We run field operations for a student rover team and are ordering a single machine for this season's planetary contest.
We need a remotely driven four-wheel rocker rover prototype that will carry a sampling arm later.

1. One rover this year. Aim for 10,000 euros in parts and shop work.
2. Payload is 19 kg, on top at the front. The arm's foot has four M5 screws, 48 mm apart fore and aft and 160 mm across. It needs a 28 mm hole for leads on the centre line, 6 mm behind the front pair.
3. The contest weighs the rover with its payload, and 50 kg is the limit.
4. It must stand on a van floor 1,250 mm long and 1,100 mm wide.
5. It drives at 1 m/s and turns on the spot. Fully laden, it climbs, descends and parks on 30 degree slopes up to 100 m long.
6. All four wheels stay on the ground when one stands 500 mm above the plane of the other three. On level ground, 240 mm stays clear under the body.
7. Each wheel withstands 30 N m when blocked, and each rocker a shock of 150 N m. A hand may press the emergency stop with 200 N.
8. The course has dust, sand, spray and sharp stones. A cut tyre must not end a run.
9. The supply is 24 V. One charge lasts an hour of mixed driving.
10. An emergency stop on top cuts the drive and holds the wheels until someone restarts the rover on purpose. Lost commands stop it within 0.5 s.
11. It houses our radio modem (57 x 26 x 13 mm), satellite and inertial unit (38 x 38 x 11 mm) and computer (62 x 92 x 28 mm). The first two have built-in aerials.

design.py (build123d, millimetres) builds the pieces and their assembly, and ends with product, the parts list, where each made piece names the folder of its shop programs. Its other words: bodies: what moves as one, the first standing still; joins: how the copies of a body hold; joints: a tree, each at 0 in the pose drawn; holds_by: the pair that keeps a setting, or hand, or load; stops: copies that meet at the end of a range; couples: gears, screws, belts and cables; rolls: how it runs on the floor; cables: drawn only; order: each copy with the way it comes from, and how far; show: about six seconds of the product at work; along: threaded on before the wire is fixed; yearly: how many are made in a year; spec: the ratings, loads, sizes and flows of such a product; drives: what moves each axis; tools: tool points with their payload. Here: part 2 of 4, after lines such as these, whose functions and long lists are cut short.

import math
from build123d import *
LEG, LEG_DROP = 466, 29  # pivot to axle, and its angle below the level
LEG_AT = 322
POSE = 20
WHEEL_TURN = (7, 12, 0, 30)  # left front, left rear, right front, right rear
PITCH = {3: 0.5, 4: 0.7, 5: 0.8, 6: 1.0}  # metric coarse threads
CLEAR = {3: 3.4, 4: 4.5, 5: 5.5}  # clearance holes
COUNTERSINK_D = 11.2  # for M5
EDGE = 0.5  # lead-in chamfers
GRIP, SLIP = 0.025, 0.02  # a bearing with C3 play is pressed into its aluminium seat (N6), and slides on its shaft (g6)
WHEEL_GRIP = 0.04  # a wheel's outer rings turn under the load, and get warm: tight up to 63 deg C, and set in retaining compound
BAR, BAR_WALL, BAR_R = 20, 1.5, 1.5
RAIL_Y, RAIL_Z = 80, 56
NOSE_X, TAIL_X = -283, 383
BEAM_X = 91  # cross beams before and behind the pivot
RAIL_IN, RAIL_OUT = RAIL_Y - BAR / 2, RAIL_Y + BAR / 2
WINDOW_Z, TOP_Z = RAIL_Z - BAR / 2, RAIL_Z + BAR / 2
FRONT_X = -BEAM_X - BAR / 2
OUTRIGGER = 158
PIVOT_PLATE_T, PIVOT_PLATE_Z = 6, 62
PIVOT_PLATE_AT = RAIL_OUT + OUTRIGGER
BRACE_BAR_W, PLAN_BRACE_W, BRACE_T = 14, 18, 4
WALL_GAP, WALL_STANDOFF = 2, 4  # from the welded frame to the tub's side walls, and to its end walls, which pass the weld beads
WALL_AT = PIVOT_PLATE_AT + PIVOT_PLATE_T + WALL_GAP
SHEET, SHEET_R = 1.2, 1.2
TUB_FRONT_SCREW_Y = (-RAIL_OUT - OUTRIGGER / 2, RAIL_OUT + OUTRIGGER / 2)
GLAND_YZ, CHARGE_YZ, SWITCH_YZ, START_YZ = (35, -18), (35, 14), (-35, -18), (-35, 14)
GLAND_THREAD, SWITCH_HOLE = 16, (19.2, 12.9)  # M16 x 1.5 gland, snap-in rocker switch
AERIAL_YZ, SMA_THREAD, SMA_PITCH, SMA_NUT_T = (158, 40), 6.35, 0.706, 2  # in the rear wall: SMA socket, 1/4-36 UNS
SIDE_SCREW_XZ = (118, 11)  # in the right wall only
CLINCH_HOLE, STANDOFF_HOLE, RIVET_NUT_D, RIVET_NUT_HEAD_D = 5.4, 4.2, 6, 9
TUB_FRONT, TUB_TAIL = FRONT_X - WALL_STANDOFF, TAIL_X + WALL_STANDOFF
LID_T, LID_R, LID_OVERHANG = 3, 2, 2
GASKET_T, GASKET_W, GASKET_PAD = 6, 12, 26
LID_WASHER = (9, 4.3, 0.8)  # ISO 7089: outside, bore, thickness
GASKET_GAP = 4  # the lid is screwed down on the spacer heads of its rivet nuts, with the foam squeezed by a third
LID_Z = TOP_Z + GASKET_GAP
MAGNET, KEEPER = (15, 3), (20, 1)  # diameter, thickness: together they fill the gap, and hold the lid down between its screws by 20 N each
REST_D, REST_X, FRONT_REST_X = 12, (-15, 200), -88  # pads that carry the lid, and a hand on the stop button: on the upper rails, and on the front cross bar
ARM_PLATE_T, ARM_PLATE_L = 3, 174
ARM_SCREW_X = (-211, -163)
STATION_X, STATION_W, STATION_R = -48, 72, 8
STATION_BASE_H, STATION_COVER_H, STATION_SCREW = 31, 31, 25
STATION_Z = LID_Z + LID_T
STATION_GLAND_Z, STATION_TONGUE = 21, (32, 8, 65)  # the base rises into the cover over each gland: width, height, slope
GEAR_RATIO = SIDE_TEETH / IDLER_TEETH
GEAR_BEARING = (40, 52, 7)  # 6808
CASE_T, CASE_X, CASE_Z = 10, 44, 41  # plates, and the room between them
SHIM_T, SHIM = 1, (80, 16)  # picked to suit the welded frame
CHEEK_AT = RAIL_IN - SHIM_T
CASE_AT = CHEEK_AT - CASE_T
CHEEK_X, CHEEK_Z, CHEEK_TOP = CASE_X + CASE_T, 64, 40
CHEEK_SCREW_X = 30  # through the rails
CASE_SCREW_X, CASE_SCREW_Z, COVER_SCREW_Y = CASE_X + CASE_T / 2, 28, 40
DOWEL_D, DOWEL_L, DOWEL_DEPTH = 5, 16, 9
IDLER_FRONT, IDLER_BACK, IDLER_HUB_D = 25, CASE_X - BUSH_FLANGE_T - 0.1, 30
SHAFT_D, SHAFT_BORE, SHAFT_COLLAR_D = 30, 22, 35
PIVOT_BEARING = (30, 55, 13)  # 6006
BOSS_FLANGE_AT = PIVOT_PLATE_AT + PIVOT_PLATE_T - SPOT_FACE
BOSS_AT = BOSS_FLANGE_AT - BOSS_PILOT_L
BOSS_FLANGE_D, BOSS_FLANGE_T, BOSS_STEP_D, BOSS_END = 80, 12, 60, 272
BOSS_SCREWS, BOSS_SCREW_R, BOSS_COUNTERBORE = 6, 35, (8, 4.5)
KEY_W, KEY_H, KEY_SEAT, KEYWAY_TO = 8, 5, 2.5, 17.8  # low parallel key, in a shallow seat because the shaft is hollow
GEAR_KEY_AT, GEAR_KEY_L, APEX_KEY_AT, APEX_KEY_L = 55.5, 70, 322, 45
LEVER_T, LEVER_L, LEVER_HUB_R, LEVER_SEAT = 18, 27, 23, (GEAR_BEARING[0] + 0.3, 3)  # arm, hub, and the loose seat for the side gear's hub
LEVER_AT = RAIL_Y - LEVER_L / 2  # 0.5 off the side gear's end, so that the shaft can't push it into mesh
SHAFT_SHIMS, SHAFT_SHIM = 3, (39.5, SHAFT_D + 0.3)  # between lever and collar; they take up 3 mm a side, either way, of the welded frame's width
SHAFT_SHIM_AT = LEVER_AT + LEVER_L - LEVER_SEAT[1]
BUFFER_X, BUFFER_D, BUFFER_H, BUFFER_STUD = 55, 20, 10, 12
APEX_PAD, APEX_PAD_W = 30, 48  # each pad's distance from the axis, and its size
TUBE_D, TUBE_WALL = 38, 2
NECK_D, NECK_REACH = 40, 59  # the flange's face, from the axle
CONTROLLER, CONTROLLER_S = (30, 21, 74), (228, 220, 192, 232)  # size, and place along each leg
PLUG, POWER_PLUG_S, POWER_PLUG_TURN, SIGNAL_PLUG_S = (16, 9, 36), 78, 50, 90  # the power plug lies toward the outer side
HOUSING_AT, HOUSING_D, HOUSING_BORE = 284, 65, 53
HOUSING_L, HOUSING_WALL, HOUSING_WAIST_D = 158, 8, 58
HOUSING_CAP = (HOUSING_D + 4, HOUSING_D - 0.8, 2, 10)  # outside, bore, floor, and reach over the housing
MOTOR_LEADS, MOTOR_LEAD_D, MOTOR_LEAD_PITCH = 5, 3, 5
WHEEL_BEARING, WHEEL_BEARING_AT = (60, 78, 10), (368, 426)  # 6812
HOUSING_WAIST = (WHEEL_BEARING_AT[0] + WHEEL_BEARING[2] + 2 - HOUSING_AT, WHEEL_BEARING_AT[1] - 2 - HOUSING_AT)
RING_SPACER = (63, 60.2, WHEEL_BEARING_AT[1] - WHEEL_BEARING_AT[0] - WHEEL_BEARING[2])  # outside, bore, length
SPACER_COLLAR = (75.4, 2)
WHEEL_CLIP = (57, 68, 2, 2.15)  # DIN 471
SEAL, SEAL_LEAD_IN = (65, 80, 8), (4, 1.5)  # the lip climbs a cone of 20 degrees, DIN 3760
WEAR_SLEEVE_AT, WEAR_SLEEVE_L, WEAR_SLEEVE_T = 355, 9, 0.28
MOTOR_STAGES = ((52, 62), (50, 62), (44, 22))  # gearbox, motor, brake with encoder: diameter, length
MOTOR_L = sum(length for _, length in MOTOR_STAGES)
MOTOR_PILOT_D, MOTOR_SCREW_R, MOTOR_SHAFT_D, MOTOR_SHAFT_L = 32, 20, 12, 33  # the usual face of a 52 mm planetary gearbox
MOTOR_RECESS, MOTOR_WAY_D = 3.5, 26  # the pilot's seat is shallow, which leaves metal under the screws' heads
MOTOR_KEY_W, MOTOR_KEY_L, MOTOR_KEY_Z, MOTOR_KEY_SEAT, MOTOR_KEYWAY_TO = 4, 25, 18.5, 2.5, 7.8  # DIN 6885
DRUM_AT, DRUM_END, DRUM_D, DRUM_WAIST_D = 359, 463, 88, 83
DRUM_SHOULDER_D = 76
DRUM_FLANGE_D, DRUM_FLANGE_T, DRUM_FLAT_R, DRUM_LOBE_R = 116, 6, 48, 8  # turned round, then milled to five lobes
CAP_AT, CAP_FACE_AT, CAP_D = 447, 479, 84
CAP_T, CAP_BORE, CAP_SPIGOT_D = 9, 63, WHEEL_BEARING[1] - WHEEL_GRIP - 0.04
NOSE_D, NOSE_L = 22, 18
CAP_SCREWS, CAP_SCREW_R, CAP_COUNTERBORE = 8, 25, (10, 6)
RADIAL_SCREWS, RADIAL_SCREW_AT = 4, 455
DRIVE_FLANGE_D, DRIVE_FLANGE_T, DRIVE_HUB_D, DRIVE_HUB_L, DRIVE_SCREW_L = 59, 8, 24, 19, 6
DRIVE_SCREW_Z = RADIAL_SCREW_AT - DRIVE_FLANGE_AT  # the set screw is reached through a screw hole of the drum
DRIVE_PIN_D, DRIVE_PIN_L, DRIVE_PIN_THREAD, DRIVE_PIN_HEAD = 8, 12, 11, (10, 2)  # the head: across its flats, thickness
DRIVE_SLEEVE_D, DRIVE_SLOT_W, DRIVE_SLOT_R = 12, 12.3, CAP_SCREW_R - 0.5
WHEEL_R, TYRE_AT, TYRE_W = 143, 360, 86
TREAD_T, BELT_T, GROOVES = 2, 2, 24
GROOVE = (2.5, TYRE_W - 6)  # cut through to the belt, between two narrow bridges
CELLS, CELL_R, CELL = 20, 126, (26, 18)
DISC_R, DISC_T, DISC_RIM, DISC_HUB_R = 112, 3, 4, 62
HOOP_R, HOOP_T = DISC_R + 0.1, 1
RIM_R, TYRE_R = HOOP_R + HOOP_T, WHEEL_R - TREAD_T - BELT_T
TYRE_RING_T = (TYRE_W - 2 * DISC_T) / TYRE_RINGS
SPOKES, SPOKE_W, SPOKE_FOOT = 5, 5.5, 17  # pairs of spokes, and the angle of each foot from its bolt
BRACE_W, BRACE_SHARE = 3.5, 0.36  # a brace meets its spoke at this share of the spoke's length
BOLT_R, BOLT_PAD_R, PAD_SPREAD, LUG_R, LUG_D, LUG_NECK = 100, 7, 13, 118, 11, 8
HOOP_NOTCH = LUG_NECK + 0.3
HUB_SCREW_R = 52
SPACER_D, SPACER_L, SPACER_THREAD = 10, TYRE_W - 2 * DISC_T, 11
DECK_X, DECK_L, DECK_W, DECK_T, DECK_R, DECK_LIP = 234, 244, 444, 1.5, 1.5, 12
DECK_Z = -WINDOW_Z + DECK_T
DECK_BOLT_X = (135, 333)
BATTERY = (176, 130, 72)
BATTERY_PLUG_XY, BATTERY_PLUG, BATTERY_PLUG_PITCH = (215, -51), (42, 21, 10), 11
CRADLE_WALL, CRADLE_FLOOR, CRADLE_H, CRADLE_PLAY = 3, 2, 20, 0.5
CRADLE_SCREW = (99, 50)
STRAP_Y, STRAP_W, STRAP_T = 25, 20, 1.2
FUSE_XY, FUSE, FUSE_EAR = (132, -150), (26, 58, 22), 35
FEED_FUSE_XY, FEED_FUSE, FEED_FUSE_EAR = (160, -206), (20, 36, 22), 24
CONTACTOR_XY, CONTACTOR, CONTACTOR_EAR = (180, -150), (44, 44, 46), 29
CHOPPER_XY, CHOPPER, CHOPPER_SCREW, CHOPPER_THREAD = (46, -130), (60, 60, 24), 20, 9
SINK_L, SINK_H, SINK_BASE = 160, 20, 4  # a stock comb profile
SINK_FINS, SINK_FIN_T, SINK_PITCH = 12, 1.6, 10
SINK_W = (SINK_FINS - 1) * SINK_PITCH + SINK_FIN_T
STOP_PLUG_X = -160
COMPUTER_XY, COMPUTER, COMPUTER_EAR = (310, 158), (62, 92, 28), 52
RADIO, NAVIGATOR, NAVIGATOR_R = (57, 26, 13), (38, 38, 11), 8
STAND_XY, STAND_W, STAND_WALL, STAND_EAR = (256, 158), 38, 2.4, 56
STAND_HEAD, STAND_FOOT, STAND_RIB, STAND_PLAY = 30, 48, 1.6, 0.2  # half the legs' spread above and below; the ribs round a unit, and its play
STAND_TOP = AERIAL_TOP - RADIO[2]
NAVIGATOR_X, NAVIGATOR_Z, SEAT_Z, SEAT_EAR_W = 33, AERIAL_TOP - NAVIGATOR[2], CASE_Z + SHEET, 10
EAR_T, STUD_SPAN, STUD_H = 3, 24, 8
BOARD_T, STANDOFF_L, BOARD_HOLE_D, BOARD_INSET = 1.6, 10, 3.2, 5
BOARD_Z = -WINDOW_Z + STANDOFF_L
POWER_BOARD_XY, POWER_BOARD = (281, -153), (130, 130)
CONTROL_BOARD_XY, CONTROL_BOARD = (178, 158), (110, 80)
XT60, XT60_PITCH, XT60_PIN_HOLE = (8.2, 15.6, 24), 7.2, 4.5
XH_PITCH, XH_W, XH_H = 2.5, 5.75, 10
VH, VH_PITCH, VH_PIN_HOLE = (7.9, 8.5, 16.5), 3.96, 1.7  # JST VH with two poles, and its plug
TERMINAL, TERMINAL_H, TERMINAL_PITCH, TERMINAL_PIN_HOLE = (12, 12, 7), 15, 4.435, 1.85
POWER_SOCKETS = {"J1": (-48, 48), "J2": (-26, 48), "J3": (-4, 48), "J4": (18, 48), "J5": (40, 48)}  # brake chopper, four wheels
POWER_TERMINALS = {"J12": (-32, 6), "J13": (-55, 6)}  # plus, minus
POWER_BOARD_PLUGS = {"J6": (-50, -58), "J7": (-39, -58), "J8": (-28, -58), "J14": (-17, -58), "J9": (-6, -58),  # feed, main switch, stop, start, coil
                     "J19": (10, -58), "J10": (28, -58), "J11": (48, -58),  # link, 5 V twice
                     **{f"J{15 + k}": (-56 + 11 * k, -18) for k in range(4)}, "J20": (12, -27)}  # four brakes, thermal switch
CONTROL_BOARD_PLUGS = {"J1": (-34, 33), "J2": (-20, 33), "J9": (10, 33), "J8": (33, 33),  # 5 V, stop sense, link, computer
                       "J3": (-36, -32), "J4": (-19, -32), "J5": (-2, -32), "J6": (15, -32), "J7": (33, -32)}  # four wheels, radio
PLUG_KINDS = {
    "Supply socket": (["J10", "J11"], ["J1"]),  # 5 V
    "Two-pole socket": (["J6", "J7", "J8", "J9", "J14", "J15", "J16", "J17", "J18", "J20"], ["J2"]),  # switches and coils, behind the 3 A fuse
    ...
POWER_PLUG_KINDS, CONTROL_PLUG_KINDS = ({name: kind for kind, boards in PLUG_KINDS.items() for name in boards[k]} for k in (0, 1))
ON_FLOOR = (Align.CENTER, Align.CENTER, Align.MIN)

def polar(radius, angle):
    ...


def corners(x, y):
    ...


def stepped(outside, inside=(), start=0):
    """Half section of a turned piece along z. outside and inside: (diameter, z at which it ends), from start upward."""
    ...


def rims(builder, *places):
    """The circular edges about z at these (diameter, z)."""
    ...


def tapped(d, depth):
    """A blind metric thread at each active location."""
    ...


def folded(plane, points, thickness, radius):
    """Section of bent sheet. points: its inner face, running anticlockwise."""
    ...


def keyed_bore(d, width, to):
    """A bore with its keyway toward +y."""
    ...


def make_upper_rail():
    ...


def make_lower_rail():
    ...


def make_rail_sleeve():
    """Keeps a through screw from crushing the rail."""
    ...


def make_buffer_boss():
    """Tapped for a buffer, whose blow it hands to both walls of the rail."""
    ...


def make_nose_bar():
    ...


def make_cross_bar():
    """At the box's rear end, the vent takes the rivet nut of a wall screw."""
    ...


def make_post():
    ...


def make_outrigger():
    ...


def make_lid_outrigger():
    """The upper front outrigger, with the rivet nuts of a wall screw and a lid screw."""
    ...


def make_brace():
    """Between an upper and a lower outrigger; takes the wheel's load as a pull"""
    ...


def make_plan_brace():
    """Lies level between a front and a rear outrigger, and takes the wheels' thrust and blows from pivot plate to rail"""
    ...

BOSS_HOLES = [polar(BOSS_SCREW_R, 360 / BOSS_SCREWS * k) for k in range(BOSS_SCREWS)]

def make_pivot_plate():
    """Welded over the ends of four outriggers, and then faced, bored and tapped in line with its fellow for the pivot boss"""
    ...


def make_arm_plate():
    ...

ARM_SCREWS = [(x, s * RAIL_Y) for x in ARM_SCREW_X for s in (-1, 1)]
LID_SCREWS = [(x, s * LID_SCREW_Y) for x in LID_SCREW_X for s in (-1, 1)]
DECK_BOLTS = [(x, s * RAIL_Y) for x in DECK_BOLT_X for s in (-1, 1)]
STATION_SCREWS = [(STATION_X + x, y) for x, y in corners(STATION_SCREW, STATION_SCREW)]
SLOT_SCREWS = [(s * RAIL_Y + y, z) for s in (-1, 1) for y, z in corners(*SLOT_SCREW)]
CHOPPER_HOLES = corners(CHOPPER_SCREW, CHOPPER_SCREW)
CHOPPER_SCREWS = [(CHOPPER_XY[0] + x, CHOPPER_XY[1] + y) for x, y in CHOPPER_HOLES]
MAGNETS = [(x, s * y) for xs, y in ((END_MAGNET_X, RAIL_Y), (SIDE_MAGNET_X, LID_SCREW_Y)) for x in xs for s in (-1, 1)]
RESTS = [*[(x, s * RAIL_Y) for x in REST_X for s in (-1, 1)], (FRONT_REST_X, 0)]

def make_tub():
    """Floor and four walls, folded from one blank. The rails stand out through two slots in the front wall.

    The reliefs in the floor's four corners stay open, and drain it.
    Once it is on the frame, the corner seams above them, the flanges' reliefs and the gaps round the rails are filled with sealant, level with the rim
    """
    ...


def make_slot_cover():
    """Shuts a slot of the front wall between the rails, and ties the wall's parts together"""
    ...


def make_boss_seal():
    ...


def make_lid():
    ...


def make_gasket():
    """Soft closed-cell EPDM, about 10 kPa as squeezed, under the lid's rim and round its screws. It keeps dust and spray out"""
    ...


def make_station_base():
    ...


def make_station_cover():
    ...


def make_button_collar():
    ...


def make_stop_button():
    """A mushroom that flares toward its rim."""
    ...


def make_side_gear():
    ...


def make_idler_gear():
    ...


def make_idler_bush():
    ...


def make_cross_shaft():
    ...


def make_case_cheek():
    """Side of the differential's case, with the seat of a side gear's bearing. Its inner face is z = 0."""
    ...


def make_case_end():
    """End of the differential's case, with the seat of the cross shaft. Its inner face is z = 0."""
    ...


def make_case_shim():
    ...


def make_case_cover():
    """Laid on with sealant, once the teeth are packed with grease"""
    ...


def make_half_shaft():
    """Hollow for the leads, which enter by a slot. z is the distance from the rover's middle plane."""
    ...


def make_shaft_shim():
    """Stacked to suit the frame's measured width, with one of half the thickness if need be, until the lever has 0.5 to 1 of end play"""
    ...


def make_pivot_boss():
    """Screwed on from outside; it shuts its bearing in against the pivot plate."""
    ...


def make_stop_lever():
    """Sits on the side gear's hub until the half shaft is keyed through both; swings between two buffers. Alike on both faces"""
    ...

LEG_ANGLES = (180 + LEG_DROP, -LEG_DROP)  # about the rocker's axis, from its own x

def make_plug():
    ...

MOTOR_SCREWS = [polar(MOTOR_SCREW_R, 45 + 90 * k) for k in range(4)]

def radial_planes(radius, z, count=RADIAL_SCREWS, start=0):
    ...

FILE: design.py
def make_motor_housing():
    """Holds the gearmotor, and is the axle on which the wheel's bearings sit. Its open end is z = 0."""
    bore, _, width = WHEEL_BEARING
    first, second = (at - HOUSING_AT for at in WHEEL_BEARING_AT)
    seat, groove, floor = bore - SLIP, second + width + WHEEL_CLIP[3], HOUSING_L - HOUSING_WALL
    with BuildPart() as housing:
        outside = [(HOUSING_D, first), (seat, HOUSING_WAIST[0]), (HOUSING_WAIST_D, HOUSING_WAIST[1]), (seat, second + width), (WHEEL_CLIP[0], groove), (bore - 0.2, HOUSING_L)]
        revolve(stepped(outside, [(HOUSING_BORE, floor), (MOTOR_PILOT_D, floor + MOTOR_RECESS), (MOTOR_WAY_D, HOUSING_L)]), Axis.Z)
        chamfer(rims(housing, (HOUSING_D, 0), (HOUSING_BORE, 0), outside[-1]), 1)
        chamfer(rims(housing, (MOTOR_PILOT_D, floor), (MOTOR_WAY_D, HOUSING_L)), EDGE)
        track = max(housing.faces().filter_by(GeomType.CYLINDER), key=lambda face: face.radius)
        chamfer(rims(housing, outside[0]), *SEAL_LEAD_IN, reference=track)
        with Locations(*[(p.X, p.Y, HOUSING_L) for p in MOTOR_SCREWS]):
            Hole(CLEAR[5] / 2, HOUSING_WALL)
    return housing.part


def make_housing_cap():
    """Pushed over the motor housing's inner end, which is z = 0. Sealant closes each hole round its lead"""
    outside, bore, floor, reach = HOUSING_CAP
    with BuildPart() as cap:
        revolve(stepped([(outside, reach)], [(0, 0), (bore, reach)], -floor), Axis.Z)
        with GridLocations(0, MOTOR_LEAD_PITCH, 1, MOTOR_LEADS):
            Hole(MOTOR_LEAD_D / 2)
    return cap.part


def make_wear_sleeve():
    """The hard track of the seal's lip, which can be renewed"""
    return make_ring(HOUSING_D + 2 * WEAR_SLEEVE_T, HOUSING_D - 0.04, WEAR_SLEEVE_L)


def make_ring_spacer():
    """Between a wheel's two inner rings, so that the circlip holds both. Its collar centres it in the drum until the axle is in"""
    (outside, bore, length), (collar, width) = RING_SPACER, SPACER_COLLAR
    with BuildPart() as spacer:
        revolve(stepped([(outside, (length - width) / 2), (collar, (length + width) / 2), (outside, length)], [(bore, length)]), Axis.Z)
        chamfer(rims(spacer, (bore, 0), (bore, length)), EDGE)
    return spacer.part


def make_gearmotor():
    """Encoder, brake, motor and planetary gearbox; its mounting face is z = 0"""
    (gear_d, gear_l), (motor_d, motor_l), (encoder_d, _) = MOTOR_STAGES
    with BuildPart() as case:
        revolve(stepped([(encoder_d, -gear_l - motor_l), (motor_d, -gear_l), (gear_d, 0), (MOTOR_PILOT_D - 0.04, 3)], start=-MOTOR_L), Axis.Z)
        chamfer(rims(case, (encoder_d, -MOTOR_L), (motor_d, -gear_l - motor_l), (gear_d, 0), (MOTOR_PILOT_D - 0.04, 3)), EDGE)
        Hole(MOTOR_SHAFT_D / 2 + 0.02, 20)
        with Locations((0, 0, -20)):
            Cylinder(15.1, 6.2, align=ON_FLOOR, mode=Mode.SUBTRACT)  # room for the planet carrier
        with Locations(*MOTOR_SCREWS):
            Hole(2.5, 11)
    return case.part


def make_gearmotor_shaft():
    with BuildPart() as shaft:
        revolve(stepped([(30, -13.9), (MOTOR_SHAFT_D - 0.02, MOTOR_SHAFT_L)], start=-19.9), Axis.Z)
        chamfer(rims(shaft, (MOTOR_SHAFT_D - 0.02, MOTOR_SHAFT_L)), EDGE)
        with BuildSketch(Plane.ZX.offset(MOTOR_SHAFT_D / 2 - MOTOR_KEY_SEAT)):
            with Locations((MOTOR_KEY_Z, 0)):
                SlotOverall(MOTOR_KEY_L, MOTOR_KEY_W)
        extrude(amount=MOTOR_SHAFT_D, mode=Mode.SUBTRACT)
    return shaft.part


def make_drive_flange():
    """Half of a pin-and-bush coupling. Its open slots drive the cap's elastic sleeves, so that the gearbox passes torque and carries no wheel load"""
    face = DRIVE_HUB_L + DRIVE_FLANGE_T
    with BuildPart() as flange:
        revolve(stepped([(DRIVE_HUB_D, DRIVE_HUB_L), (DRIVE_FLANGE_D, face)], [(MOTOR_SHAFT_D, face)]), Axis.Z)
        chamfer(rims(flange, (DRIVE_HUB_D, 0), (MOTOR_SHAFT_D, 0), (DRIVE_FLANGE_D, DRIVE_HUB_L), (DRIVE_FLANGE_D, face)), EDGE)
        extrude(keyed_bore(MOTOR_SHAFT_D, MOTOR_KEY_W, MOTOR_KEYWAY_TO), face, mode=Mode.SUBTRACT)
        with BuildSketch(Plane.XY.offset(DRIVE_HUB_L)):
            with PolarLocations(DRIVE_FLANGE_D / 2, CAP_SCREWS):
                SlotCenterToCenter(DRIVE_FLANGE_D - 2 * DRIVE_SLOT_R, DRIVE_SLOT_W)
        extrude(amount=DRIVE_FLANGE_T, mode=Mode.SUBTRACT)
        with BuildSketch(Plane.XY.offset(face)):
            with PolarLocations(DRIVE_FLANGE_D / 2, CAP_SCREWS):
                SlotCenterToCenter(DRIVE_FLANGE_D - 2 * DRIVE_SLOT_R, DRIVE_SLOT_W + 2 * EDGE)
        extrude(amount=-2 * EDGE, taper=45, mode=Mode.SUBTRACT)  # leads the sleeves in
        with Locations(Plane((0, DRIVE_HUB_D / 2, DRIVE_SCREW_Z), z_dir=(0, 1, 0))):
            Hole(2, DRIVE_HUB_D / 2)  # for the set screw, which bears on the key
    return flange.part


def make_drive_pin():
    """Its head shuts the sleeve in against the cap, passes through the flange's slot, and takes a spanner. The head's shoulder is z = 0"""
    flats, head = DRIVE_PIN_HEAD
    with BuildPart() as pin:
        with BuildSketch():
            RegularPolygon(flats / 2, 6, major_radius=False)
        extrude(amount=-head)
        Cylinder(DRIVE_PIN_D / 2, DRIVE_PIN_L, align=ON_FLOOR)
        chamfer(rims(pin, (DRIVE_PIN_D, DRIVE_PIN_L)), 0.3)
        with Locations((0, 0, DRIVE_PIN_L)):
            Hole((5 - PITCH[5]) / 2)
            Hole(2.5, DRIVE_PIN_THREAD)
    return pin.part


def make_drive_sleeve():
    with BuildPart() as sleeve:
        add(make_ring(DRIVE_SLEEVE_D, DRIVE_PIN_D - 0.1, DRIVE_PIN_L))
        chamfer(rims(sleeve, (DRIVE_SLEEVE_D, 0)), 1)
    return sleeve.part


DRUM_FLANGES = (TYRE_AT + DISC_T - DRUM_AT, TYRE_AT + TYRE_W - DISC_T - DRUM_FLANGE_T - DRUM_AT)  # where each begins
HUB_SCREWS = [polar(HUB_SCREW_R, 360 / SPOKES * (k + 0.5)) for k in range(SPOKES)]
SCREW_SINK = 0.4  # of the radial screws' heads below the drum's crest


def make_drum_blank():
    seat, width = WHEEL_BEARING[1] - WHEEL_GRIP, WHEEL_BEARING[2]
    first, second = (at - DRUM_AT for at in WHEEL_BEARING_AT)
    (inner, outer), end, pilot = DRUM_FLANGES, DRUM_END - DRUM_AT, DRUM_D - 0.1
    with BuildPart() as drum:
        outside = [(pilot, inner), (DRUM_FLANGE_D, inner + DRUM_FLANGE_T), (DRUM_WAIST_D, outer), (DRUM_FLANGE_D, outer + DRUM_FLANGE_T), (pilot, end)]
        revolve(stepped(outside, [(SEAL[1], SEAL[2]), (seat, first + width), (DRUM_SHOULDER_D, second), (seat, end)]), Axis.Z)
        chamfer(rims(drum, (pilot, 0), (pilot, end), (SEAL[1], 0), (seat, SEAL[2]), (seat, end)), EDGE)
    return drum.part


def drum_lobes():
    with BuildSketch() as lobes:
        RegularPolygon(DRUM_FLAT_R, SPOKES, major_radius=False, rotation=180 / SPOKES)
        fillet(lobes.vertices(), DRUM_LOBE_R)
    return lobes.sketch


def make_hub_drum():
    """Turns on two bearings round the motor housing, and carries both spoke discs."""
    with BuildPart() as drum:
        add(make_drum_blank())
        extrude(drum_lobes(), DRUM_END - DRUM_AT, mode=Mode.INTERSECT)
        with Locations(*HUB_SCREWS):
            Hole(2.5)
        with Locations(*radial_planes(DRUM_D / 2 - SCREW_SINK, RADIAL_SCREW_AT - DRUM_AT)):
            Cone(COUNTERSINK_D / 2, COUNTERSINK_D / 2 + 1, 1, align=ON_FLOOR, mode=Mode.SUBTRACT)
            CounterSinkHole(CLEAR[5] / 2, COUNTERSINK_D / 2, depth=8, counter_sink_angle=90)
    return drum.part


def make_hub_cap():
    """Closes the drum and brings it the torque. A screw shuts the hole in the nose."""
    spigot, shoulder, face = CAP_SPIGOT_D, DRUM_END - CAP_AT, CAP_FACE_AT - CAP_AT
    floor, end = face - CAP_T, face + NOSE_L
    with BuildPart() as cap:
        revolve(stepped([(spigot, shoulder), (CAP_D, face), (NOSE_D, end)], [(CAP_BORE, floor), (0, end)]), Axis.Z)
        chamfer(rims(cap, (CAP_D, face), (NOSE_D, end)), 1)
        chamfer(rims(cap, (spigot, 0), (CAP_BORE, 0)), EDGE)
        with Locations((0, 0, face)), PolarLocations(CAP_SCREW_R, CAP_SCREWS):
            CounterBoreHole(CLEAR[5] / 2, CAP_COUNTERBORE[0] / 2, CAP_COUNTERBORE[1])
        with Locations((0, 0, end)):
            CounterBoreHole(2.5, CAP_COUNTERBORE[0] / 2, CAP_COUNTERBORE[1])
        with Locations(*radial_planes(spigot / 2, RADIAL_SCREW_AT - CAP_AT)):
            Hole(2.5, 10)
    return cap.part


# ---------------------------------------------------------------- wheel
BOLTS = [polar(BOLT_R, 360 / SPOKES * k) for k in range(SPOKES)]
LUG_ANGLES = [360 / SPOKES * k + s * 180 / CELLS for k in range(SPOKES) for s in (-1, 1)]


def rim_outline(radius):
    """A rim with the ten lugs: the disc's outline, and the bore of the tyre's face."""
    with BuildSketch() as outline:
        Circle(radius)
        with Locations(*[polar(LUG_R, a) for a in LUG_ANGLES]):
            Circle(LUG_D / 2)
        with Locations(*[Rot(0, 0, a) * Pos(RIM_R, 0) for a in LUG_ANGLES]):
            Rectangle(6, LUG_NECK)
    return outline.sketch


def disc_windows():
    """The openings between rim, hub, spokes, braces and bolt pads."""
    rim, half = DISC_R - DISC_RIM, 180 / SPOKES

    def strut(a, b, width, past):
        side, more = (b - a).normalized().rotate(Axis.Z, 90) * width / 2, (b - a).normalized() * past
        return Face(Wire.make_polygon([a - side, b + more - side, b + more + side, a + side]))

    with BuildSketch() as windows:
        Circle(rim)
        Circle(DISC_HUB_R, mode=Mode.SUBTRACT)
        for turn in (2 * half * k for k in range(SPOKES)):
            for s in (-1, 1):
                foot, head = polar(DISC_HUB_R - 3, turn + s * SPOKE_FOOT), polar(rim, turn + s)
                add(strut(foot, head, SPOKE_W, 0), mode=Mode.SUBTRACT)
                add(strut(foot + (head - foot) * BRACE_SHARE, polar(rim, turn + s * half), BRACE_W, 2), mode=Mode.SUBTRACT)
            pad = [polar(BOLT_R - BOLT_PAD_R, turn + s * 4) for s in (1, -1)] + [polar(DISC_R + 3, turn + s * PAD_SPREAD) for s in (-1, 1)]
            Polygon(*pad, align=None, mode=Mode.SUBTRACT)
        fillet(windows.vertices(), 1.5)
    return windows.sketch


def make_spoke_disc():
    with BuildPart() as disc:
        extrude(rim_outline(DISC_R), DISC_T)
        extrude(disc_windows(), DISC_T, mode=Mode.SUBTRACT)
        Hole(DRUM_D / 2 + 0.1)
        with Locations(*BOLTS, *HUB_SCREWS):
            Hole(CLEAR[5] / 2)
    return disc.part


def make_disc_spacer():
    with BuildPart() as spacer:
        Cylinder(SPACER_D / 2, SPACER_L, align=ON_FLOOR)
        chamfer(spacer.edges().filter_by(GeomType.CIRCLE), EDGE)
        with Locations((0, 0, SPACER_L), Rot(180, 0, 0)):
            tapped(5, SPACER_THREAD)
    return spacer.part


def tyre_cells():
    with BuildSketch() as cells:
        Circle(TYRE_R)
        with PolarLocations(CELL_R, CELLS):
            SlotOverall(*CELL, rotation=90, mode=Mode.SUBTRACT)
    return cells.sketch


def make_tyre_ring():
    """The airless spring of the wheel: dense EVA foam with webs between open cells. Four rings fill the tyre's width between its rubber faces."""
    with BuildPart() as ring:
        extrude(tyre_cells(), TYRE_RING_T)
        Hole(RIM_R)
    return ring.part


def make_tyre_face():
    """The rubber side of the tyre, in which the disc's lugs lie flush."""
    with BuildPart() as face:
        extrude(tyre_cells(), DISC_T)
        extrude(rim_outline(RIM_R), DISC_T, mode=Mode.SUBTRACT)
    return face.part


def make_rim_hoop():
    """The rim, to which the tyre is bonded. It sits on both discs, whose lugs hold it sideways and drive it by its notches."""
    with BuildPart() as hoop:
        add(make_ring(2 * RIM_R, 2 * HOOP_R, TYRE_W))
        with Locations(*[Rot(0, 0, a) * Pos(HOOP_R, 0, z) for a in LUG_ANGLES for z in (0, TYRE_W)]):
            Box(4 * HOOP_T, HOOP_NOTCH, 2 * DISC_T, mode=Mode.SUBTRACT)
    return hoop.part


def make_tyre_belt():
    """Unbroken rubber under the tread, which keeps stones off the foam"""
    return make_ring(2 * (TYRE_R + BELT_T), 2 * TYRE_R, TYRE_W)


def make_tread():
    with BuildPart() as tread:
        revolve(stepped([(2 * WHEEL_R, TYRE_W)], [(2 * (WHEEL_R - TREAD_T), TYRE_W)]), Axis.Z)
        with Locations((0, 0, TYRE_W / 2)), PolarLocations(WHEEL_R, GROOVES, start_angle=180 / GROOVES):
            Box(3 * TREAD_T, *GROOVE, mode=Mode.SUBTRACT)
    return tread.part


# ---------------------------------------------------------------- electrics
def board_holes(size, centre=(0, 0)):
    return [(centre[0] + x, centre[1] + y) for x, y in corners(size[0] / 2 - BOARD_INSET, size[1] / 2 - BOARD_INSET)]


STANDOFFS = board_holes(POWER_BOARD, POWER_BOARD_XY) + board_holes(CONTROL_BOARD, CONTROL_BOARD_XY)
UNIT_SCREWS = [(DECK_X + x, y) for x, y in corners(*CRADLE_SCREW)] + [
    (x, y + s * ear) for (x, y), ear in ((FUSE_XY, FUSE_EAR), (CONTACTOR_XY, CONTACTOR_EAR), (COMPUTER_XY, COMPUTER_EAR)) for s in (-1, 1)] + [
    (FEED_FUSE_XY[0] + s * FEED_FUSE_EAR, FEED_FUSE_XY[1]) for s in (-1, 1)] + [(STAND_XY[0], STAND_XY[1] + s * STAND_EAR) for s in (-1, 1)]
STRAP_SLOTS = [(DECK_X + x, y) for x, y in corners(BATTERY[0] / 2 + STRAP_T / 2, STRAP_Y)]
STRAP_SLOT = (4, STRAP_W + 2)


def make_deck():
    """Tray on the lower rails, for battery, switchgear and boards. Its underside is z = 0."""
    front, rear = DECK_X - DECK_L / 2 + DECK_T, DECK_X + DECK_L / 2 - DECK_T
    with BuildPart() as deck:
        extrude(folded(Plane.XZ, [(front, DECK_LIP), (front, DECK_T), (rear, DECK_T), (rear, DECK_LIP)], DECK_T, DECK_R), DECK_W / 2, both=True)
        with Locations(*DECK_BOLTS, *UNIT_SCREWS):
            Hole(CLINCH_HOLE / 2)
        with Locations(*STANDOFFS):
            Hole(STANDOFF_HOLE / 2)
        with BuildSketch():
            with Locations(*STRAP_SLOTS):
                RectangleRounded(*STRAP_SLOT, 1)
        extrude(amount=DECK_T, mode=Mode.SUBTRACT)
    return deck.part


def make_battery_cradle():
    length, width = (size + 2 * CRADLE_PLAY for size in BATTERY[:2])
    with BuildPart() as cradle:
        with BuildSketch():
            RectangleRounded(length + 2 * CRADLE_WALL, width + 2 * CRADLE_WALL, 4)
        extrude(amount=CRADLE_H)
        with BuildSketch():
            with GridLocations(0, 2 * CRADLE_SCREW[1], 1, 2):
                SlotOverall(2 * CRADLE_SCREW[0] + 16, 16)
        extrude(amount=EAR_T)
        with Locations((0, 0, CRADLE_FLOOR)):
            Box(length, width, CRADLE_H, align=ON_FLOOR, mode=Mode.SUBTRACT)
        with Locations(*corners(length / 2 + 1, STRAP_Y)):
            Box(8, STRAP_SLOT[1], CRADLE_H, align=ON_FLOOR, mode=Mode.SUBTRACT)
        with Locations(*corners(*CRADLE_SCREW)):
            Hole(CLEAR[4] / 2)
    return cradle.part


def make_battery():
    with BuildPart() as pack:
        Box(*BATTERY, align=ON_FLOOR)
        fillet(pack.edges().filter_by(Axis.Y), 3)
    return pack.part


def make_battery_strap():
    """Round the battery and under the deck. The deck's underside is z = 0."""
    height = DECK_T + CRADLE_FLOOR + BATTERY[2]
    with BuildPart() as strap:
        with BuildSketch(Plane.XZ):
            with Locations((0, height / 2)):
                RectangleRounded(BATTERY[0] + 2 * STRAP_T, height + 2 * STRAP_T, 2 + STRAP_T)
                RectangleRounded(BATTERY[0], height, 2, mode=Mode.SUBTRACT)
        extrude(amount=STRAP_W / 2, both=True)
    return strap.part


def eared_unit(size, ear, studs=False):
    with BuildPart() as unit:
        Box(*size, align=ON_FLOOR)
        fillet(unit.edges().filter_by(Axis.Z), 4)
        with BuildSketch():
            SlotOverall(2 * ear + 12, 14, rotation=90)
            with GridLocations(0, 2 * ear, 1, 2):
                Circle(CLEAR[4] / 2, mode=Mode.SUBTRACT)
        extrude(amount=EAR_T)
        if studs:
            with Locations((0, 0, size[2])), GridLocations(0, STUD_SPAN, 1, 2):
                Cylinder(5, STUD_H, align=ON_FLOOR)
    return unit.part


def make_main_fuse():
    return eared_unit(FUSE, FUSE_EAR, studs=True)


def make_feed_fuse():
    return eared_unit(FEED_FUSE, FEED_FUSE_EAR)


def make_contactor():
    return eared_unit(CONTACTOR, CONTACTOR_EAR, studs=True)


def make_computer():
    return eared_unit(COMPUTER, COMPUTER_EAR)


def small_case(size, radius):
    with BuildPart() as case:
        Box(*size, align=ON_FLOOR)
        fillet(case.edges().filter_by(Axis.Z), radius)
    return case.part


def make_brake_chopper():
    """Screwed to its heat sink through the tub's floor, which is bare there and has thermal paste on both faces."""
    with BuildPart() as chopper:
        add(small_case(CHOPPER, 3))
        with Locations(Rot(180, 0, 0)), Locations(*CHOPPER_HOLES):
            Hole(2, CHOPPER_THREAD)
    return chopper.part


def sink_section():
    """Across the fins, as (y, z), with the base's back at z = 0."""
    middles = [(k - (SINK_FINS - 1) / 2) * SINK_PITCH for k in range(SINK_FINS)]
    comb = [(y + s * SINK_FIN_T / 2, -depth) for y in middles for s, depth in ((-1, SINK_BASE), (-1, SINK_H), (1, SINK_H), (1, SINK_BASE))]
    return [(-SINK_W / 2, 0), *comb[1:-1], (SINK_W / 2, 0)]


def make_heat_sink():
    """Under the floor, with its fins fore and aft in the open air: with the floor it sheds 1.6 to 2.2 W/K"""
    with BuildPart() as sink:
        with BuildSketch(Plane.YZ):
            Polygon(*sink_section(), align=None)
        extrude(amount=SINK_L / 2, both=True)
        with Locations(*CHOPPER_HOLES):
            Hole(CLEAR[4] / 2)
    return sink.part


def make_aerial_stand():
    """Lifts the radio to the plastic lid, in the middle of the bay between rail and wall. Two ribs place it."""
    height, rib_at = STAND_TOP - DECK_Z, RADIO[1] / 2 + STAND_PLAY + STAND_RIB / 2
    with BuildPart() as stand:
        with BuildSketch(Plane.YZ):
            with Locations((STAND_FOOT - STAND_WALL, 0)):
                Rectangle(STAND_EAR - STAND_FOOT + STAND_WALL + 6, EAR_T, align=Align.MIN)
            Polygon((STAND_FOOT - STAND_WALL, EAR_T), (STAND_FOOT, EAR_T), (STAND_HEAD, height), (STAND_HEAD - STAND_WALL, height), align=None)
            mirror(about=Plane.YZ)
            with Locations((0, height)):
                Rectangle(2 * STAND_HEAD, STAND_WALL, align=(Align.CENTER, Align.MAX))
            with Locations(*[(s * rib_at, height) for s in (-1, 1)]):
                Rectangle(STAND_RIB, 2 * STAND_RIB)
        extrude(amount=STAND_W / 2, both=True)
        with GridLocations(0, 2 * STAND_EAR, 1, 2):
            Hole(CLEAR[4] / 2)
    return stand.part


def make_navigator_seat():
    """On the differential, under two screws of its cover: lifts the GNSS aerial to the lid, far from the radio. Its rim keeps the inertial unit's heading."""
    height, screw_x = NAVIGATOR_Z - SEAT_Z, CASE_SCREW_X - NAVIGATOR_X
    room, radius = NAVIGATOR[0] + 2 * STAND_PLAY, NAVIGATOR_R + STAND_PLAY
    with BuildPart() as seat:
        with BuildSketch():
            RectangleRounded(room + 2 * STAND_RIB, room + 2 * STAND_RIB, radius + STAND_RIB)
        extrude(amount=height + STAND_RIB)
        with BuildSketch(Plane.XY.offset(height)):
            RectangleRounded(room, room, radius)
        extrude(amount=STAND_RIB, mode=Mode.SUBTRACT)
        with BuildSketch():
            with Locations((screw_x, 0)):
                SlotCenterToCenter(2 * COVER_SCREW_Y, SEAT_EAR_W, rotation=90)
        extrude(amount=EAR_T)
        with Locations((screw_x, 0)), GridLocations(0, 2 * COVER_SCREW_Y, 1, 2):
            Hole(CLEAR[3] / 2)
    return seat.part


def make_battery_plug():
    return small_case(BATTERY_PLUG, 3)


def make_radio():
    return small_case(RADIO, 3)


def make_navigator():
    return small_case(NAVIGATOR, NAVIGATOR_R)


def make_power_socket():
    return small_case(XT60, 2)


def make_power_terminal():
    with BuildPart() as terminal:
        add(small_case(TERMINAL, 1))
        Cylinder(5, TERMINAL_H, align=ON_FLOOR)
    return terminal.part


def make_signal_socket(poles):
    return small_case((XH_PITCH * poles + 2.4, XH_W, XH_H), 0.5)


def make_supply_socket():
    return small_case(VH, 0.5)


def bare_board(size, plugs, kinds):
    with BuildPart() as board:
        with BuildSketch():
            Rectangle(*size)
            with Locations(*board_holes(size)):
                Circle(BOARD_HOLE_D / 2, mode=Mode.SUBTRACT)
        extrude(amount=BOARD_T)
        with Locations(*[xy for name, xy in plugs.items() if kinds[name] == "Supply socket"]), GridLocations(VH_PITCH, 0, 2, 1):
            Hole(VH_PIN_HOLE / 2)
    return board.part


def make_power_board():
    with BuildPart() as board:
        add(bare_board(POWER_BOARD, POWER_BOARD_PLUGS, POWER_PLUG_KINDS))
        with Locations(*POWER_SOCKETS.values()), GridLocations(0, XT60_PITCH, 1, 2):
            Hole(XT60_PIN_HOLE / 2)
        with Locations(*POWER_TERMINALS.values()), GridLocations(TERMINAL_PITCH, TERMINAL_PITCH, 3, 3):
            Hole(TERMINAL_PIN_HOLE / 2)
    return board.part


def make_control_board():
    return bare_board(CONTROL_BOARD, CONTROL_BOARD_PLUGS, CONTROL_PLUG_KINDS)


# ---------------------------------------------------------------- standard parts
def make_inner_ring(bore, outside, width):
    with BuildPart() as ring:
        revolve(stepped([(bore + 0.32 * (outside - bore), width)], [(bore, width)]), Axis.Z)
        chamfer(rims(ring, (bore, 0), (bore, width)), 0.4)
    return ring.part


def make_outer_ring(bore, outside, width):
    """With the balls and both seals, which stand back from the faces."""
    seal, race = bore + 0.32 * (outside - bore) + 0.1, bore + 0.72 * (outside - bore)
    with BuildPart() as ring:
        revolve(stepped([(outside, width)], [(race, 0.4), (seal, width - 0.4), (race, width)]), Axis.Z)
        chamfer(rims(ring, (outside, 0), (outside, width)), 0.4)
    return ring.part


def make_lip_seal():
    shaft, outside, width = SEAL
    with BuildPart() as seal:
        revolve(stepped([(outside + 0.3, width)], [(shaft - 0.4, 2), (outside - 4, width - 1.5), (shaft + 1, width)]), Axis.Z)
    return seal.part


def make_circlip(groove, outside, thickness, _):
    with BuildPart() as clip:
        with BuildSketch():
            with Locations((0, -1)):
                Circle(outside / 2)
            Circle(groove / 2, mode=Mode.SUBTRACT)
            Rectangle(4, outside, align=(Align.CENTER, Align.MIN), mode=Mode.SUBTRACT)
        extrude(amount=thickness)
    return clip.part


def make_key(width, height, length):
    with BuildPart() as key:
        with BuildSketch(Plane.ZX):
            SlotOverall(length, width)
        extrude(amount=height)
    return key.part


def make_ring(outside, bore, height):
    with BuildPart() as ring:
        revolve(stepped([(outside, height)], [(bore, height)]), Axis.Z)
    return ring.part


def make_dowel(d, length):
    with BuildPart() as pin:
        Cylinder(d / 2, length, align=ON_FLOOR)
        chamfer(pin.edges().filter_by(GeomType.CIRCLE), d / 10)
    return pin.part


def make_disc(d, thickness):
    with BuildPart() as disc:
        Cylinder(d / 2, thickness, align=ON_FLOOR)
        chamfer(disc.edges().filter_by(GeomType.CIRCLE), 0.2)
    return disc.part


def make_buffer():
    with BuildPart() as buffer:
        revolve(stepped([(5, 0), (BUFFER_D, BUFFER_H)], start=-BUFFER_STUD), Axis.Z)
        fillet(rims(buffer, (BUFFER_D, BUFFER_H)), 1.5)
    return buffer.part


def hex_socket(top, across, depth):
    with BuildSketch(Plane.XY.offset(top - depth)) as socket:
        RegularPolygon(across / 2, 6, major_radius=False)
    return socket.sketch


def make_cap_screw(d, length):
    head = {4: 7, 5: 8.5}[d]
    with BuildPart() as screw:
        revolve(stepped([(d, 0), (head, d)], start=-length), Axis.Z)
        chamfer(rims(screw, (head, d), (d, -length)), 0.4)
        extrude(hex_socket(d, d - 1, d / 2), d, mode=Mode.SUBTRACT)
    return screw.part

def domed_screw(d, length, head, height, edge, socket):
    with BuildPart() as screw:
        revolve(stepped([(d, 0), (head, height)], start=-length), Axis.Z)
        fillet(rims(screw, (head, height)), edge)
        extrude(hex_socket(height, socket, height / 2), height, mode=Mode.SUBTRACT)
    return screw.part


def make_button_screw(d, length):
    return domed_screw(d, length, 1.9 * d, 0.55 * d, 0.48 * d, 0.6 * d)


def make_pan_screw(length):
    return domed_screw(3, length, 5.6, 2.4, 1.2, 2)


def make_countersunk_screw(length):
    with BuildPart() as screw:
        revolve(Face(Wire.make_polygon([(0, 0, 0), (COUNTERSINK_D / 2, 0, 0), (2.5, 0, -3.1), (2.5, 0, -length), (0, 0, -length)])), Axis.Z)
        extrude(hex_socket(0, 3, 2), 2, mode=Mode.SUBTRACT)
    return screw.part


def make_set_screw():
    with BuildPart() as screw:
        Cylinder(2, DRIVE_SCREW_L, align=(Align.CENTER, Align.CENTER, Align.MAX))
        chamfer(rims(screw, (4, -DRIVE_SCREW_L)), 0.5)
        extrude(hex_socket(0, 2, 2.5), 2.5, mode=Mode.SUBTRACT)
    return screw.part


def make_hex_bolt():
    with BuildPart() as bolt:
        extrude(hex_socket(0, 8, 0), 3.5)
        Cylinder(2.5, 12, align=(Align.CENTER, Align.CENTER, Align.MAX))
    return bolt.part


def make_nut(d, across, height):
    with BuildPart() as nut:
        extrude(hex_socket(0, across, 0), height)
        Hole(d / 2)
    return nut.part


def make_lock_nut():
    with BuildPart() as nut:
        extrude(hex_socket(0, 8, 0), 4.7)
        Cylinder(3.6, 6.2, align=ON_FLOOR)
        Hole(2.5)
    return nut.part


def make_clinch_nut():
    with BuildPart() as nut:
        revolve(stepped([(CLINCH_HOLE, 0), (7.9, 2)], [(4, 2)], -0.9), Axis.Z)
    return nut.part


def make_rivet_nut(head):
    with BuildPart() as nut:
        revolve(stepped([(RIVET_NUT_D, 0), (RIVET_NUT_HEAD_D, head)], [(4, head)], -10), Axis.Z)
    return nut.part


def make_gland():
    with BuildPart() as gland:
        revolve(stepped([(GLAND_THREAD, 0), (15.2, 5.5), (21.2, 25)], start=-8), Axis.Z)
        fillet(rims(gland, (21.2, 25)), 4)
        extrude(hex_socket(0, 19, 0), 3.5)
        Hole(4.5)
    return gland.part


def make_charge_socket():
    with BuildPart() as socket:
        revolve(stepped([(GLAND_THREAD, 0), (15, 16)], start=-9), Axis.Z)
        fillet(rims(socket, (15, 16)), 1.5)
        extrude(hex_socket(0, 19, 0), 4)
    return socket.part


def make_aerial_socket():
    with BuildPart() as socket:
        revolve(stepped([(SMA_THREAD, 0), (8.5, 12)], start=-8), Axis.Z)
        fillet(rims(socket, (8.5, 12)), 1)
        extrude(hex_socket(0, 11, 0), 2)
    return socket.part


def make_rocker_switch():
    with BuildPart() as switch:
        for length, width, low, high in ((7.8, 4.8, -17.1, -11), (19, 12.7, -11, 0), (21, 15, 0, 2), (16.6, 10, 2, 5)):
            with Locations((0, 0, low)):
                Box(length, width, high - low, align=ON_FLOOR)
    return switch.part


# ---------------------------------------------------------------- places
def facing(origin, z, x=None):
    return (Plane(origin, z_dir=z) if x is None else Plane(origin, x_dir=x, z_dir=z)).location


def up(z):
    return Pos(0, 0, z)


def down(z):
    return Pos(0, 0, z) * Rot(180, 0, 0)


def within(frames, *places):
    return [frame * place for frame in frames for place in places]


def chassis_place():
    def rim(side, angle, at):
        return (facing((0, 0, 0), (0, side, 0), (-side, 0, 0)) * Rot(0, 0, POSE) * Pos(polar(LEG, angle)) * up(at)).position
    front, rear = (rim(-1, angle, TYRE_AT + TYRE_W) for angle in LEG_ANGLES)
    normal = (rear - front).cross(rim(1, LEG_ANGLES[0], TYRE_AT) - rear).normalized()
    floor = normal * (front.dot(normal) - WHEEL_R * math.sqrt(1 - normal.Y ** 2))
    return facing(floor, normal, rear - front).inverse()


CHASSIS = chassis_place()
SIDES = [CHASSIS * facing((0, 0, 0), (0, s, 0), (-s, 0, 0)) for s in (-1, 1)]  # left, right: z outward, y up
ROCKERS = within(SIDES, Rot(0, 0, POSE))
LEVERS = [ROCKERS[0] * up(LEVER_AT), ROCKERS[1] * up(LEVER_AT + LEVER_L) * Rot(0, 180, 0)]  # both point to the rear
ENDS = [CHASSIS * facing((0, 0, 0), (s, 0, 0), (0, s, 0)) for s in (-1, 1)]  # front, rear: z outward, y up
IDLERS = within(ENDS, Rot(0, 0, -POSE * GEAR_RATIO))
# Left front, left rear, right front, right rear: the rocker, and the leg's angle on it
CORNERS = [(0, LEG_ANGLES[0]), (0, LEG_ANGLES[1]), (1, LEG_ANGLES[1]), (1, LEG_ANGLES[0])]
OUTWARD = [1 if angle > 90 else -1 for _, angle in CORNERS]  # along each leg's own x
LEGS = [ROCKERS[side] * facing((0, 0, LEG_AT), polar(1, angle), (0, 0, out)) for (side, angle), out in zip(CORNERS, OUTWARD)]  # z down the leg, y on top
AXLES = [ROCKERS[side] * Pos(polar(LEG, angle)) * Rot(0, 0, angle + 180) for side, angle in CORNERS]  # z outward, x up the leg
WHEELS = [axle * Rot(0, 0, turn) for axle, turn in zip(AXLES, WHEEL_TURN)]
FLANGES = [leg * Rot(0, 0, 90 - 90 * out) for leg, out in zip(LEGS, OUTWARD)]  # x outward, where the dowels are
SOCKETS = within(FLANGES, up(APEX_PAD), down(LEG - NECK_REACH))
PLUG_SEATS = [[leg * up(POWER_PLUG_S) * Rot(0, 0, -out * POWER_PLUG_TURN), leg * up(SIGNAL_PLUG_S)] for leg, out in zip(LEGS, OUTWARD)]
CONTROLLERS = [leg * up(s) for leg, s in zip(LEGS, CONTROLLER_S)]
ON_TUBE = Pos(0, TUBE_D / 2, 0)
TYRE_SIDES = (up(TYRE_AT), down(TYRE_AT + TYRE_W))  # z into the wheel
STATION = CHASSIS * Pos(STATION_X, 0, STATION_Z)
POWER_PLACE, CONTROL_PLACE = (CHASSIS * Pos(*xy, BOARD_Z) for xy in (POWER_BOARD_XY, CONTROL_BOARD_XY))
LEVELS = (RAIL_Z, -RAIL_Z)
BUFFER_SEATS = [facing((BUFFER_X, y, z), (0, 0, -z)) for y, z in corners(RAIL_Y, WINDOW_Z)]


def on_chassis(*places):
    return within([CHASSIS], *places)


def placed(piece, places):
    return [place * piece for place in places]


def across(x, y, z, toward=1):
    """A bar across the frame; its own x points to the right, or to the left."""
    return Pos(x, y, z) * Rot(0, 0, 90 * toward)


def upright(x, y, vent):
    return facing((x, y, 0), (0, vent, 0), (0, 0, 1))


def front_wall(y, z):
    return facing((TUB_FRONT - SHEET, y, z), (-1, 0, 0), (0, 1, 0))


def socket_places(kind):
    power, control = PLUG_KINDS[kind]
    return [POWER_PLACE * Pos(*POWER_BOARD_PLUGS[name], BOARD_T) for name in power] + [CONTROL_PLACE * Pos(*CONTROL_BOARD_PLUGS[name], BOARD_T) for name in control]


def rail_sleeves(s):
    """The sleeves of one side, each with its rail: four upright ones, then four that lie across."""
    y = (2 * s - 1) * RAIL_Y
    upright_ones = [(bar, CHASSIS * Pos(x, y, z)) for bar, xs, z in (("Upper rail", ARM_SCREW_X, RAIL_Z), ("Lower rail", DECK_BOLT_X, -RAIL_Z)) for x in xs]
    return upright_ones + [("Upper rail" if z > 0 else "Lower rail", SIDES[s] * Pos(x, z, RAIL_Y)) for x, z in corners(CHEEK_SCREW_X, RAIL_Z)]


OUTRIGGER_Y = RAIL_OUT + OUTRIGGER / 2
POST_X = (NOSE_X + BAR / 2, -BEAM_X, BEAM_X, TAIL_X - BAR / 2)
BRACES = [facing((x, y, 0), (math.copysign(1, y), 0, 0), (0, y, 0)) * up(-BRACE_T / 2) for x, y in corners(BEAM_X, OUTRIGGER_Y)]
# Flush with the bars' inner faces, so that a driver passes them on its way to the differential's screws
PLAN_BRACES = [Pos(0, y, z) * Rot(90 - math.copysign(90, y), 0, 0) * up(-BRACE_T / 2) for y, z in corners(OUTRIGGER_Y, WINDOW_Z + BRACE_T / 2)]
WALL_SEATS = on_chassis(*[facing((FRONT_X, y, RAIL_Z), (-1, 0, 0)) for y in TUB_FRONT_SCREW_Y], facing((TAIL_X, 0, RAIL_Z), (1, 0, 0)))
LID_SEATS = on_chassis(*[Pos(x, y, TOP_Z) for x, y in LID_SCREWS])
SLOT_SEATS = on_chassis(*[front_wall(*yz) for yz in SLOT_SCREWS])
SIDE_SEAT = CHASSIS * facing((SIDE_SCREW_XZ[0], WALL_AT + SHEET, SIDE_SCREW_XZ[1]), (0, 1, 0))
AERIAL_SEAT = CHASSIS * facing((TUB_TAIL + SHEET, *AERIAL_YZ), (1, 0, 0))
COVER_SEATS = within(on_chassis(up(CASE_Z), down(-CASE_Z)), *[Pos(x, y, SHEET) for x, y in corners(CASE_SCREW_X, COVER_SCREW_Y)])  # upper cover: front, rear; then the lower
BATTERY_TOP = DECK_Z + CRADLE_FLOOR + BATTERY[2]

if __name__ == "__main__":
    assembly = Compound(children=[
        *placed(make_upper_rail(), on_chassis(*[Pos(0, s * RAIL_Y, RAIL_Z) * Rot(90 - 90 * s, 0, 0) for s in (-1, 1)])),  # Upper rail
        *placed(make_lower_rail(), on_chassis(*[Pos(0, s * RAIL_Y, -RAIL_Z) * Rot(90 - 90 * s, 0, 0) for s in (-1, 1)])),  # Lower rail
        *placed(make_rail_sleeve(), [place for s in (0, 1) for _, place in rail_sleeves(s)]),  # Rail sleeve
        *placed(make_nose_bar(), on_chassis(*[across(NOSE_X + BAR / 2, 0, z) for z in LEVELS])),  # Nose bar
        *placed(make_cross_bar(), on_chassis(*[across(x, 0, z, math.copysign(1, x)) for z in LEVELS for x in (-BEAM_X, BEAM_X, TAIL_X - BAR / 2)])),  # Cross bar
        *placed(make_post(), on_chassis(*[upright(x, s * RAIL_Y, 1 if x > 0 else -1) for x in POST_X for s in (-1, 1)])),  # Post
        *placed(make_lid_outrigger(), on_chassis(*[across(-BEAM_X, s * OUTRIGGER_Y, RAIL_Z, s) for s in (-1, 1)])),  # Lid outrigger
        *placed(make_outrigger(), on_chassis(*[across(x, s * OUTRIGGER_Y, z) for x, z in corners(BEAM_X, RAIL_Z) if x > 0 or z < 0 for s in (-1, 1)])),  # Outrigger
        *placed(make_pivot_plate(), within(SIDES, up(PIVOT_PLATE_AT))),  # Pivot plate
        *placed(make_brace(), on_chassis(*BRACES)),  # Brace
        *placed(make_plan_brace(), on_chassis(*PLAN_BRACES)),  # Plan brace
        *placed(make_rivet_nut(GASKET_GAP), LID_SEATS),  # Rivet nut
        *placed(make_rivet_nut(WALL_STANDOFF), WALL_SEATS),  # Wall nut
        *placed(make_buffer_boss(), within(on_chassis(*BUFFER_SEATS), up(-BAR / 2))),  # Buffer boss
        *placed(make_buffer(), on_chassis(*BUFFER_SEATS)),  # Buffer
        CHASSIS * up(TOP_Z) * make_arm_plate(),  # Arm plate-1
        *placed(make_button_screw(5, 30), on_chassis(*[Pos(x, y, TOP_Z + ARM_PLATE_T) for x, y in ARM_SCREWS])),  # Arm screw
        *placed(make_lock_nut(), on_chassis(*[Pos(x, y) * down(WINDOW_Z) for x, y in ARM_SCREWS])),  # Arm nut
        CHASSIS * make_tub(),  # Tub-1
        *placed(make_button_screw(4, 12), within(WALL_SEATS, up(WALL_STANDOFF + SHEET))),  # Wall screw
        *placed(make_clinch_nut(), within(SLOT_SEATS, down(-SHEET))),  # Slot nut
        *placed(make_slot_cover(), on_chassis(*[front_wall(s * RAIL_Y, 0) for s in (-1, 1)])),  # Slot cover
        *placed(make_button_screw(4, 6), within(SLOT_SEATS, up(SHEET))),  # Slot screw
        *placed(make_boss_seal(), within(SIDES, up(PIVOT_PLATE_AT + PIVOT_PLATE_T))),  # Boss seal
        CHASSIS * Pos(*CHOPPER_XY, -TOP_Z) * make_brake_chopper(),  # Brake chopper-1
        CHASSIS * Pos(*CHOPPER_XY, -TOP_Z - SHEET) * make_heat_sink(),  # Heat sink-1
        *placed(make_cap_screw(4, 12), on_chassis(*[Pos(x, y) * down(-TOP_Z - SHEET - SINK_BASE) for x, y in CHOPPER_SCREWS])),  # Chopper screw
        SIDE_SEAT * down(-SHEET) * make_clinch_nut(),  # Side nut-1
        SIDE_SEAT * make_button_screw(4, 6),  # Side screw-1
        AERIAL_SEAT * make_aerial_socket(),  # Aerial socket-1
        AERIAL_SEAT * down(-SHEET) * make_nut(SMA_THREAD, 8, SMA_NUT_T),  # Aerial nut-1
        *placed(make_button_screw(4, 25), on_chassis(*[Pos(x, y) * down(-TOP_Z - SHEET) for x, y in DECK_BOLTS])),  # Floor screw
        CHASSIS * front_wall(*GLAND_YZ) * make_gland(),  # Wall gland-1
        CHASSIS * front_wall(*CHARGE_YZ) * make_charge_socket(),  # Charge socket-1
        *placed(make_nut(GLAND_THREAD, 22, 5), on_chassis(*[front_wall(*yz) * down(-SHEET) for yz in (GLAND_YZ, CHARGE_YZ)])),  # Gland nut
        CHASSIS * front_wall(*SWITCH_YZ) * make_rocker_switch(),  # Main switch-1
        CHASSIS * front_wall(*START_YZ) * make_rocker_switch(),  # Start switch-1
        CHASSIS * Pos(STOP_PLUG_X, RAIL_OUT, -RAIL_Z) * make_plug(),  # Stop plug-1
        CHASSIS * up(LID_Z - GASKET_T) * make_gasket(),  # Gasket-1
        CHASSIS * up(LID_Z) * make_lid(),  # Lid-1
        *placed(make_disc(*MAGNET), on_chassis(*[Pos(x, y, TOP_Z) for x, y in MAGNETS])),  # Lid magnet
        *placed(make_disc(*KEEPER), on_chassis(*[Pos(x, y, LID_Z - KEEPER[1]) for x, y in MAGNETS])),  # Lid keeper
        *placed(make_disc(REST_D, GASKET_GAP), on_chassis(*[Pos(x, y, TOP_Z) for x, y in RESTS])),  # Lid rest
        *placed(make_ring(*LID_WASHER), within(LID_SEATS, up(GASKET_GAP + LID_T))),  # Lid washer
        *placed(make_button_screw(4, 16), within(LID_SEATS, up(GASKET_GAP + LID_T + LID_WASHER[2]))),  # Lid screw
        STATION * make_station_base(),  # Station base-1
        STATION * up(STATION_BASE_H) * make_station_cover(),  # Station cover-1
        STATION * up(STATION_BASE_H + STATION_COVER_H) * make_button_collar(),  # Button collar-1
        STATION * up(STATION_BASE_H + STATION_COVER_H) * make_stop_button(),  # Stop button-1
        *placed(make_gland(), [STATION * facing((0, s * (STATION_W / 2 - 1), STATION_GLAND_Z), (0, s, 0)) for s in (-1, 1)]),  # Station gland
        *placed(make_button_screw(4, 12), on_chassis(*[Pos(x, y) * down(LID_Z) for x, y in STATION_SCREWS])),  # Station screw

        *placed(make_case_cheek(), within(SIDES, up(CASE_AT))),  # Case cheek
        *placed(make_case_end(), within(ENDS, up(CASE_X))),  # Case end
        *placed(make_case_shim(), within(SIDES, *[Pos(0, z, CHEEK_AT) for z in LEVELS])),  # Case shim
        *placed(make_case_cover(), on_chassis(up(CASE_Z), down(-CASE_Z))),  # Case cover
        *placed(make_dowel(DOWEL_D, DOWEL_L), within(SIDES, *[Pos(s * CASE_SCREW_X, 0, CASE_AT - DOWEL_DEPTH) for s in (-1, 1)])),  # Case dowel
        *placed(make_countersunk_screw(20), within(SIDES, *[Pos(x, y, CHEEK_AT) for x, y in corners(CASE_SCREW_X, CASE_SCREW_Z)])),  # Case screw
        *placed(make_pan_screw(6), COVER_SEATS[:2] + COVER_SEATS[4:]),  # Cover screw
        *placed(make_pan_screw(10), within(COVER_SEATS[2:4], up(EAR_T))),  # Seat screw
        *placed(make_cap_screw(5, 30), within(SIDES, *[Pos(x, y, RAIL_OUT) for x, y in corners(CHEEK_SCREW_X, RAIL_Z)])),  # Rail screw
        ENDS[1] * make_cross_shaft(),  # Cross shaft-1
        *placed(make_cap_screw(5, 12), within(ENDS, up(CHEEK_X))),  # Cross screw
        *placed(make_idler_gear(), IDLERS),  # Idler gear
        *placed(make_idler_bush(), within(IDLERS, up(IDLER_BACK))),  # Idler bush
        *placed(make_side_gear(), ROCKERS),  # Side gear
        *placed(make_inner_ring(*GEAR_BEARING), within(SIDES, up(CASE_AT))),  # Gear inner ring
        *placed(make_outer_ring(*GEAR_BEARING), within(SIDES, up(CASE_AT))),  # Gear outer ring

        *placed(make_half_shaft(), ROCKERS),  # Half shaft
        *placed(make_key(KEY_W, KEY_H, GEAR_KEY_L), within(ROCKERS, Pos(0, SHAFT_D / 2 - KEY_SEAT, GEAR_KEY_AT))),  # Gear key
        *placed(make_key(KEY_W, KEY_H, APEX_KEY_L), within(ROCKERS, Pos(0, SHAFT_D / 2 - KEY_SEAT, APEX_KEY_AT))),  # Apex key
        *placed(make_stop_lever(), LEVERS),  # Stop lever
        *placed(make_shaft_shim(), within(ROCKERS, *[up(SHAFT_SHIM_AT + k * SHIM_T) for k in range(SHAFT_SHIMS)])),  # Shaft shim
        *placed(make_pivot_boss(), within(SIDES, up(BOSS_AT))),  # Pivot boss
        *placed(make_cap_screw(4, 16), within(SIDES, *[Pos(p) * up(BOSS_FLANGE_AT + BOSS_FLANGE_T - BOSS_COUNTERBORE[1]) for p in BOSS_HOLES])),  # Boss screw
        *placed(make_inner_ring(*PIVOT_BEARING), within(SIDES, up(BOSS_AT))),  # Pivot inner ring
